**Background**

Sheet metal shops with thick turret punch presses cut square holes with a 31.75 mm punch. They need the matching die: the fixed lower cutter that supports the sheet and lets the slug fall through. The maker is a punch tooling shop that makes openings to order. It has no tooling dedicated to one opening size, and small batches must not need hand fitting.

**Goals**

- Cut clean holes in 2.5 mm mild steel and 2.0 mm stainless steel.
- Give holes square to the sheet or standing on a corner, from the same die.
- Keep oily slugs from rising with the punch, and let them fall without packing in the die.
- Let the sheet slide across the die in any direction without catching.
- Allow at least 1 mm in all to be ground off the cutting face.
- Run at 200 strokes a minute through whole shifts.

**Constraints**

- Volume: 300 a year.
- Holder pocket: station C, for a die 88.9 mm across, +0/-0.02 mm.
- Height when new: 30.2 mm, +0/-0.04 mm, from the holder's ledge to the sheet.
- The holder has one fixed key, 6.35 mm wide, and a side screw that bears on the die's outside.
- The ledge surrounds a hole for slugs up to 50.8 mm across. Burrs can form at its rim.
- The punch enters the die by 2 to 3 mm.
- Users restore lost height with shims under the die.
- The die works in oil mist and is stored oiled.

**Design reasoning**

**What the cut asks of the die**

The punch cuts 4 × 31.75 = 127 mm of edge. I take shear strengths of 345 MPa for mild steel and 515 MPa for stainless, and allow for stainless sheet 10% over thickness:

- Mild steel: 127 × 2.5 × 345 = 110 kN.
- Stainless: 127 × 2.2 × 515 = 144 kN. This sizes the die.
- Side thrust: up to 30% of one edge's share, 0.3 × 36 = 11 kN outward on each wall.

At 200 strokes a minute, an eight-hour shift makes 96,000 cuts. The corners of the opening therefore have to be treated as fatigue-loaded.

**Choosing the clearance**

Mild steel wants a total clearance of 15 to 20% of its thickness, or 0.38 to 0.50 mm here. Stainless wants 20 to 25%, or 0.40 to 0.50 mm. The shared window is 0.40 to 0.50 mm.

I set the opening at 32.19 ±0.01 mm, which gives 0.43 to 0.45 mm. The margin above 0.40 mm is used up later by sharpening.

The corners are R0.3, as a sharp inside corner would start cracks. A sharp-cornered punch keeps only about 0.19 mm there, or 0.17 mm at the tight end of the tolerances.

**Four choices that shape the die**

| Question | Chosen | Alternative | Why the alternative loses |
|---|---|---|---|
| Construction | One piece | Hard insert in a body | Only 14.8 mm of steel lies between an opening corner and its keyway at the face. An insert splits it and adds a fit in the load path |
| Keeping the slug | Narrow ramp in the middle of each wall | Walls tapered over their full width | I estimate up to 14 kN of slug pressure on each wall, more than the 11 kN of the cut, and it stays on between strokes |
| Clearing the slug | Short land over a widening relief | Straight hole right through | About 29.7 mm of wall could hold 14 slugs of 2 mm |
| Two hole angles | Two keyways 45° apart | One keyway and a second die | The user would need two dies for one hole size |

**Holding a slug without straining the corners**

The slug takes the size of the cutting edge. Each ramp starts at that edge and closes by 0.05 mm over 5 mm of depth, to a throat of 32.09 mm. The slug wedges between the ramps, while the punch would clear even the throat by 0.17 mm a side. The ramps must start at the edge, because a straight wire cannot cut a parallel wall above a narrower throat.

Each ramp is 6 mm wide at its base and 5 mm at its crest, with 0.5 mm at each side to ease it into the wall. This keeps the wedging load away from the corners. I estimate 3.5 kN on each ramp, still to be tested. With friction of 0.1, less the ramp's slope of 0.01, the four hold 4 × 3,500 × 0.09 = 1,260 N. A full vacuum under the punch pulls with only 32.19² × 0.1 = 104 N.

The throat's depth also sets the sharpening limit, 1.5 mm:

- The throat is then 3.5 mm down, still below the punch's 3 mm reach.
- The grip falls from 0.05 to 0.035 mm a side.
- Clearance between opposite ramps closes by 0.03 mm, to 0.40 mm at the low end of the band.

**Letting it fall**

Beside the ramps the land is straight for 6.3 mm. Below it the relief opens at 2.2° a side, to about 33.96 mm where it meets the recess underneath. The slug then has 0.89 mm a side and about 0.56 mm at the corners. The relief's corners grow towards R2, which leaves more steel behind them than R0.3 would.

The relief's slope continues up to the throat, so one lean forms both the relief and the undersides of the ramps.

**Seating 144 kN in the holder**

The outside is 88.9 mm, +0/-0.02, to suit the pocket. The height is 30.18 ±0.02 mm. A chamfer 2.5 mm wide and 3 mm high leads the die in.

Underneath, a recess 57 mm across and 0.5 mm deep clears the rim of the slug hole. It reaches 3.1 mm a side beyond the 50.8 mm slug limit. The ring left to seat on has about 2,900 mm² after the keyways, so it bears 144,000 / 2,900 = 50 MPa.

The cutting edges lie inside the seat, so the load also tries to roll the ring inward. With a mean lever of 17 mm, the hoop bending moment is 144,000 × 17 / 2π = 390 N·m. At the weakest section, 14.3 × 29.7 mm, that gives about 190 MPa. Side thrust adds a mean of 11,000 / √2 / (14.3 × 29.7) = 18 MPa. Both are small against a yield of about 2,200 MPa, but leave out the notches. The peaks at the opening corners and keyway roots must be worked out against D2's fatigue strength before release.

**Turning the hole and passing the sheet**

One keyway faces the middle of a side and the other faces a corner. Each is 6.39 mm wide, for 0.02 to 0.06 mm of play on the key, and 7 mm deep with R0.5 roots. At the loosest, the die turns far enough to move the end of a cutting edge by about 0.012 mm either way, against 0.215 mm of clearance a side.

The flat top is 80 mm across. Around it, a rounded shoulder drops 4.5 mm so that a sagging sheet rides up.

**Material and making**

I choose D2 tool steel at 58 to 60 HRC, for wear resistance and for its small movement in a gas quench. It is left uncoated, since sharpening would remove a coating from the cutting face; the oil in use and in store keeps rust off.

| Piece and surfaces | Material | Process | What it asks of the shape |
|---|---|---|---|
| Die: body, shoulder, chamfer, recess | D2 tool steel | Turned soft from bar, then hardened | A plain ring without notches in the quench; a sloped recess rim that the tool can follow |
| Die: seat, top, cylinder | Same | Ground after hardening | Open run-out for the wheel; only a ring to grind underneath |
| Die: opening, ramps, relief, keyways | Same | Wire-cut in one holding | Straight-line walls, open right through |

At 300 a year, bar stock and general machines suit the job and a forging tool would not. Cutting the opening and keyways in one holding fixes the hole's angle to the key. A light grind of the top then finishes the edges. They stay square, because a bevel would raise a burr.

**Bought parts and set-up**

There are no bought parts and nothing to assemble. The setter cleans the pocket, lines up the chosen keyway, lowers the die to the ledge and tightens the side screw. After sharpening, shims go under the seat.

**Check against the brief**

| Target | Verdict |
|---|---|
| Pocket, height and key | Met: 88.88 to 88.90 mm; 30.16 to 30.20 mm; 0.02 to 0.06 mm play |
| Clearance for both sheets | Met along the straight edges: 0.43 to 0.45 mm new; about 0.40 mm at the ramps after 1.5 mm of sharpening. Missed at the corners with a sharp-cornered punch: as little as 0.17 mm, under the 0.20 mm a side sought. Users must confirm punch corners of at least R0.1, or the die's must shrink to R0.23 |
| Carrying the cut | Seat met: 50 MPa, where even mild steel yields near 235 MPa. Opening corners and keyway roots not shown: fatigue sum first, then a test |
| Side screw | To be checked on the holder: a screw 45° from the key would meet the free keyway at one of the two settings; the corner keyway must then move to 135° from the other |
| Burrs at the slug hole | Met for burrs up to 0.4 mm high, the recess's least depth under the general tolerance |
| Two hole angles | Met: keyways 45° apart |
| Slugs stay down and fall free | Sized for it; to be tested with oily sheet |
| Sheet slides without catching | To be tested: the keyways cut 2.55 mm into the flat top. If their edges catch, they need rounding there, which isn't in the model yet |
| At least 1 mm of sharpening | Met: 1.5 mm |
| 200 strokes a minute through whole shifts | Not shown: depends on the fatigue life of the corners; to be tested over full shifts |
| 300 a year without dedicated tooling or hand fitting | Met in method. Volume not shown: 300 dies need 500 to 1,800 wire hours a year, to be set against the shop's free hours; wire time not costed |

Weak spots:

- **Corners dull first.** I estimate 1,900 MPa of compression in their top 0.5 mm. If side thrust is low it could reach 2,450 MPa, past yield. Sharpening renews the edge but doesn't cure this. It stays open until the thrust is measured; if that is low, the die needs a steel of higher compressive yield.
- **Grip and mid-wall clearance shrink with sharpening.** This is the price of ramps that start at the edge.
- **Wire cutting is slow.** I estimate from 100 minutes to six hours a die, depending on how the machine handles changing leans. Fixed leans also leave cusps under 0.1 mm in the relief's corners. The first die must be timed.

design.py (build123d, millimetres) builds the pieces and their assembly, and ends with product, the parts list, where each made piece names the folder of its shop programs. Its other words: order: each copy with the way it comes from, and how far; part_of: the larger machine; carries: the load of its use; yearly: how many are made in a year; spec: the ratings, loads, sizes and flows of such a product; tolerances: datums, sizes and fits that matter, by piece.

FILE: design.py
"""Square-hole die for station C of a thick turret punch press: one piece of hardened tool steel."""
from math import sqrt

from build123d import *


# Body: goes into a thick turret C die holder
DIE_D = 88.9
DIE_D_UNDER = 0.02  # the fit's band
STATION_H = 30.2  # a new die stands no higher
HEIGHT_TOL = 0.02  # each way
FACE_D = 80.0
SHOULDER_H = 4.5  # the moving sheet rides up this rounded slope
SHOULDER_R = 20.0
LEAD_W = 2.5  # chamfer that starts the die in its holder
LEAD_H = 3.0
RECESS_D = 57.0  # leaves a ring to seat on
RECESS_RIM = 0.5
RECESS_DEPTH = 0.5

# Keyways: take the holder's 1/4 in key, for a square or a diamond hole
KEY_ANGLES = (0, 45)
KEY = 6.35  # the holder's key
KEY_PLAY = 0.04
KEY_DEPTH = 7.0
KEY_ROOT_R = 0.5
KEY_BREAK = 0.3

# Opening: a straight land over a relief that widens to the outlet
PUNCH = 31.75
CLEARANCE = 0.43  # the least, both sides together
OPENING_TOL = 0.01  # each way
CORNER_R = 0.3  # the same all down the land
CORNER_TOL = 0.02  # each way
OUTLET = 34.0
OUTLET_R = 2.0

# Ramps: the middle of each wall tapers in from the cutting edge to a throat, which keeps the slug
WALL_ANGLES = (0, 90, 180, 270)
RAMP_W = 6.0  # narrow, so that the wedged slug does not strain the corners
RAMP_FLANK = 0.5  # eases each side into the land
THROAT_DEPTH = 5.0  # outlasts the sharpening limit of 1.5
SLUG_GRIP = 0.05  # a side

SETTING = 45
CUTTING_FORCE = 144000  # newtons, in 2.2 mm stainless sheet
SIDE_THRUST = 11000  # newtons, outward on each wall during the cut

DIE_R = DIE_D / 2
DIE_H = STATION_H - HEIGHT_TOL
KEY_W = KEY + KEY_PLAY
KEY_FLOOR = DIE_R - KEY_DEPTH
KEY_MOUTH = sqrt(DIE_R**2 - (KEY_W / 2) ** 2)
OPENING = PUNCH + CLEARANCE + OPENING_TOL
THROAT = OPENING - 2 * SLUG_GRIP
THROAT_Z = DIE_H - THROAT_DEPTH
LAND_Z = THROAT_Z * (OUTLET - OPENING) / (OUTLET - THROAT)  # the relief's slope runs on up to the throat
LAND_H = DIE_H - LAND_Z


def make_die():
    with BuildPart() as die:
        # Body: recess, seat ring, lead-in, cylinder, shoulder and top face
        with BuildSketch(Plane.XZ):
            with BuildLine():
                shoulder = RadiusArc((FACE_D / 2, DIE_H), (DIE_R, DIE_H - SHOULDER_H), SHOULDER_R)
                Polyline(shoulder @ 0, (0, DIE_H), (0, RECESS_DEPTH), (RECESS_D / 2 - RECESS_RIM, RECESS_DEPTH),
                         (RECESS_D / 2, 0), (DIE_R - LEAD_W, 0), (DIE_R, LEAD_H), shoulder @ 1)
            make_face()
        revolve(axis=Axis.Z)

        # Land, straight down from the cutting edges
        with BuildSketch(Plane.XY.offset(DIE_H)):
            RectangleRounded(OPENING, OPENING, CORNER_R)
        extrude(amount=-LAND_H, mode=Mode.SUBTRACT)

        # Relief, whose corners grow rounder toward the outlet
        with BuildSketch(Plane.XY.offset(LAND_Z)):
            RectangleRounded(OPENING, OPENING, CORNER_R)
        with BuildSketch():
            RectangleRounded(OUTLET, OUTLET, OUTLET_R)
        loft(ruled=True, mode=Mode.SUBTRACT)

        # Ramps, one on each wall, whose crests form the throat
        with Locations([Rot(Z=angle) * Pos(0, -OPENING / 2, LAND_Z) for angle in WALL_ANGLES]):
            Wedge(RAMP_W, SLUG_GRIP, LAND_H, xmin=RAMP_FLANK, xmax=RAMP_W - RAMP_FLANK,
                  zmin=THROAT_Z - LAND_Z, zmax=THROAT_Z - LAND_Z, align=(Align.CENTER, Align.MIN, Align.MIN))

        # Keyways, with rounded roots and chamfered mouths
        with BuildSketch():
            with Locations([Rot(Z=angle) for angle in KEY_ANGLES]):
                with Locations((DIE_R, 0)):
                    RectangleRounded(2 * KEY_DEPTH, KEY_W, KEY_ROOT_R)
                with Locations((KEY_MOUTH, 0)):
                    RegularPolygon(KEY_W / 2 + KEY_BREAK, 4)
        extrude(amount=DIE_H, mode=Mode.SUBTRACT)
    return die.part


if __name__ == "__main__":
    assembly = Compound(children=[
        Location((0, 0, 0), (0, 0, SETTING)) * make_die(),  # Die-1
    ])

product = {
    "name": "Square-hole thick turret die",
    "yearly": 300,
    "part_of": "turret punch press",
    "pieces": {"Die": {"folder": "die", "material": "tool steel D2", "finish": "steel"}},
    "order": [{"put": ["Die-1"]}],
    "carries": [{"on": ["Die-1"], "newtons": CUTTING_FORCE}],
    "spec": {
        "size": [DIE_D, DIE_D, DIE_H],
        "grams": 1160,
        "mates": [["Die-1", "turret die C"]],
        "loads": [{"on": "Die-1", "newtons": CUTTING_FORCE, "way": [0, 0, -1], "at": [0, 0, DIE_H]},
                  {"on": "Die-1", "newtons": SIDE_THRUST, "way": Vector(1, 0, 0).rotate(Axis.Z, SETTING),
                   "at": Vector(OPENING / 2, 0, DIE_H).rotate(Axis.Z, SETTING)}],
    },
    "tolerances": {"Die": {
        "general": "ISO 2768-mK",
        # Seat ring, cylinder, flank of the first keyway
        "datums": [[-KEY_FLOOR, 0, 0], [-DIE_R, 0, DIE_H / 2], [DIE_R - KEY_DEPTH / 2, KEY_W / 2, DIE_H / 2]],
        "features": [
            {"at": [-DIE_R, 0, DIE_H / 2], "size": [-DIE_D_UNDER, 0], "ra": 0.4},
            {"at": [-KEY_FLOOR, 0, DIE_H], "place": HEIGHT_TOL, "ra": 0.4},
            # Land and ramp of each wall
            *[{"at": Vector(x, y, DIE_H - THROAT_DEPTH / 2).rotate(Axis.Z, angle), "place": OPENING_TOL / 2, "ra": 0.4}
              for x, y in ((OPENING / 2, RAMP_W), ((OPENING + THROAT) / 4, 0)) for angle in WALL_ANGLES],
            # The land's corners
            *[{"at": Vector(OPENING / 2 - CORNER_R, OPENING / 2 - CORNER_R, THROAT_Z).rotate(Axis.Z, angle),
               "d": 2 * CORNER_R, "size": [-2 * CORNER_TOL, 2 * CORNER_TOL], "ra": 0.4} for angle in WALL_ANGLES],
            # The relief's walls under the ramps, where they set the depth of the throat
            *[{"at": Vector((OPENING + THROAT) / 4, 0, (THROAT_Z + LAND_Z) / 2).rotate(Axis.Z, angle),
               "place": 0.01, "ra": 0.8} for angle in WALL_ANGLES],
            # The flanks of both keyways
            *[{"at": Vector(DIE_R - KEY_DEPTH / 2, side * KEY_W / 2, DIE_H / 2).rotate(Axis.Z, angle), "place": 0.01}
              for angle in KEY_ANGLES for side in (1, -1)],
        ],
    }},
}
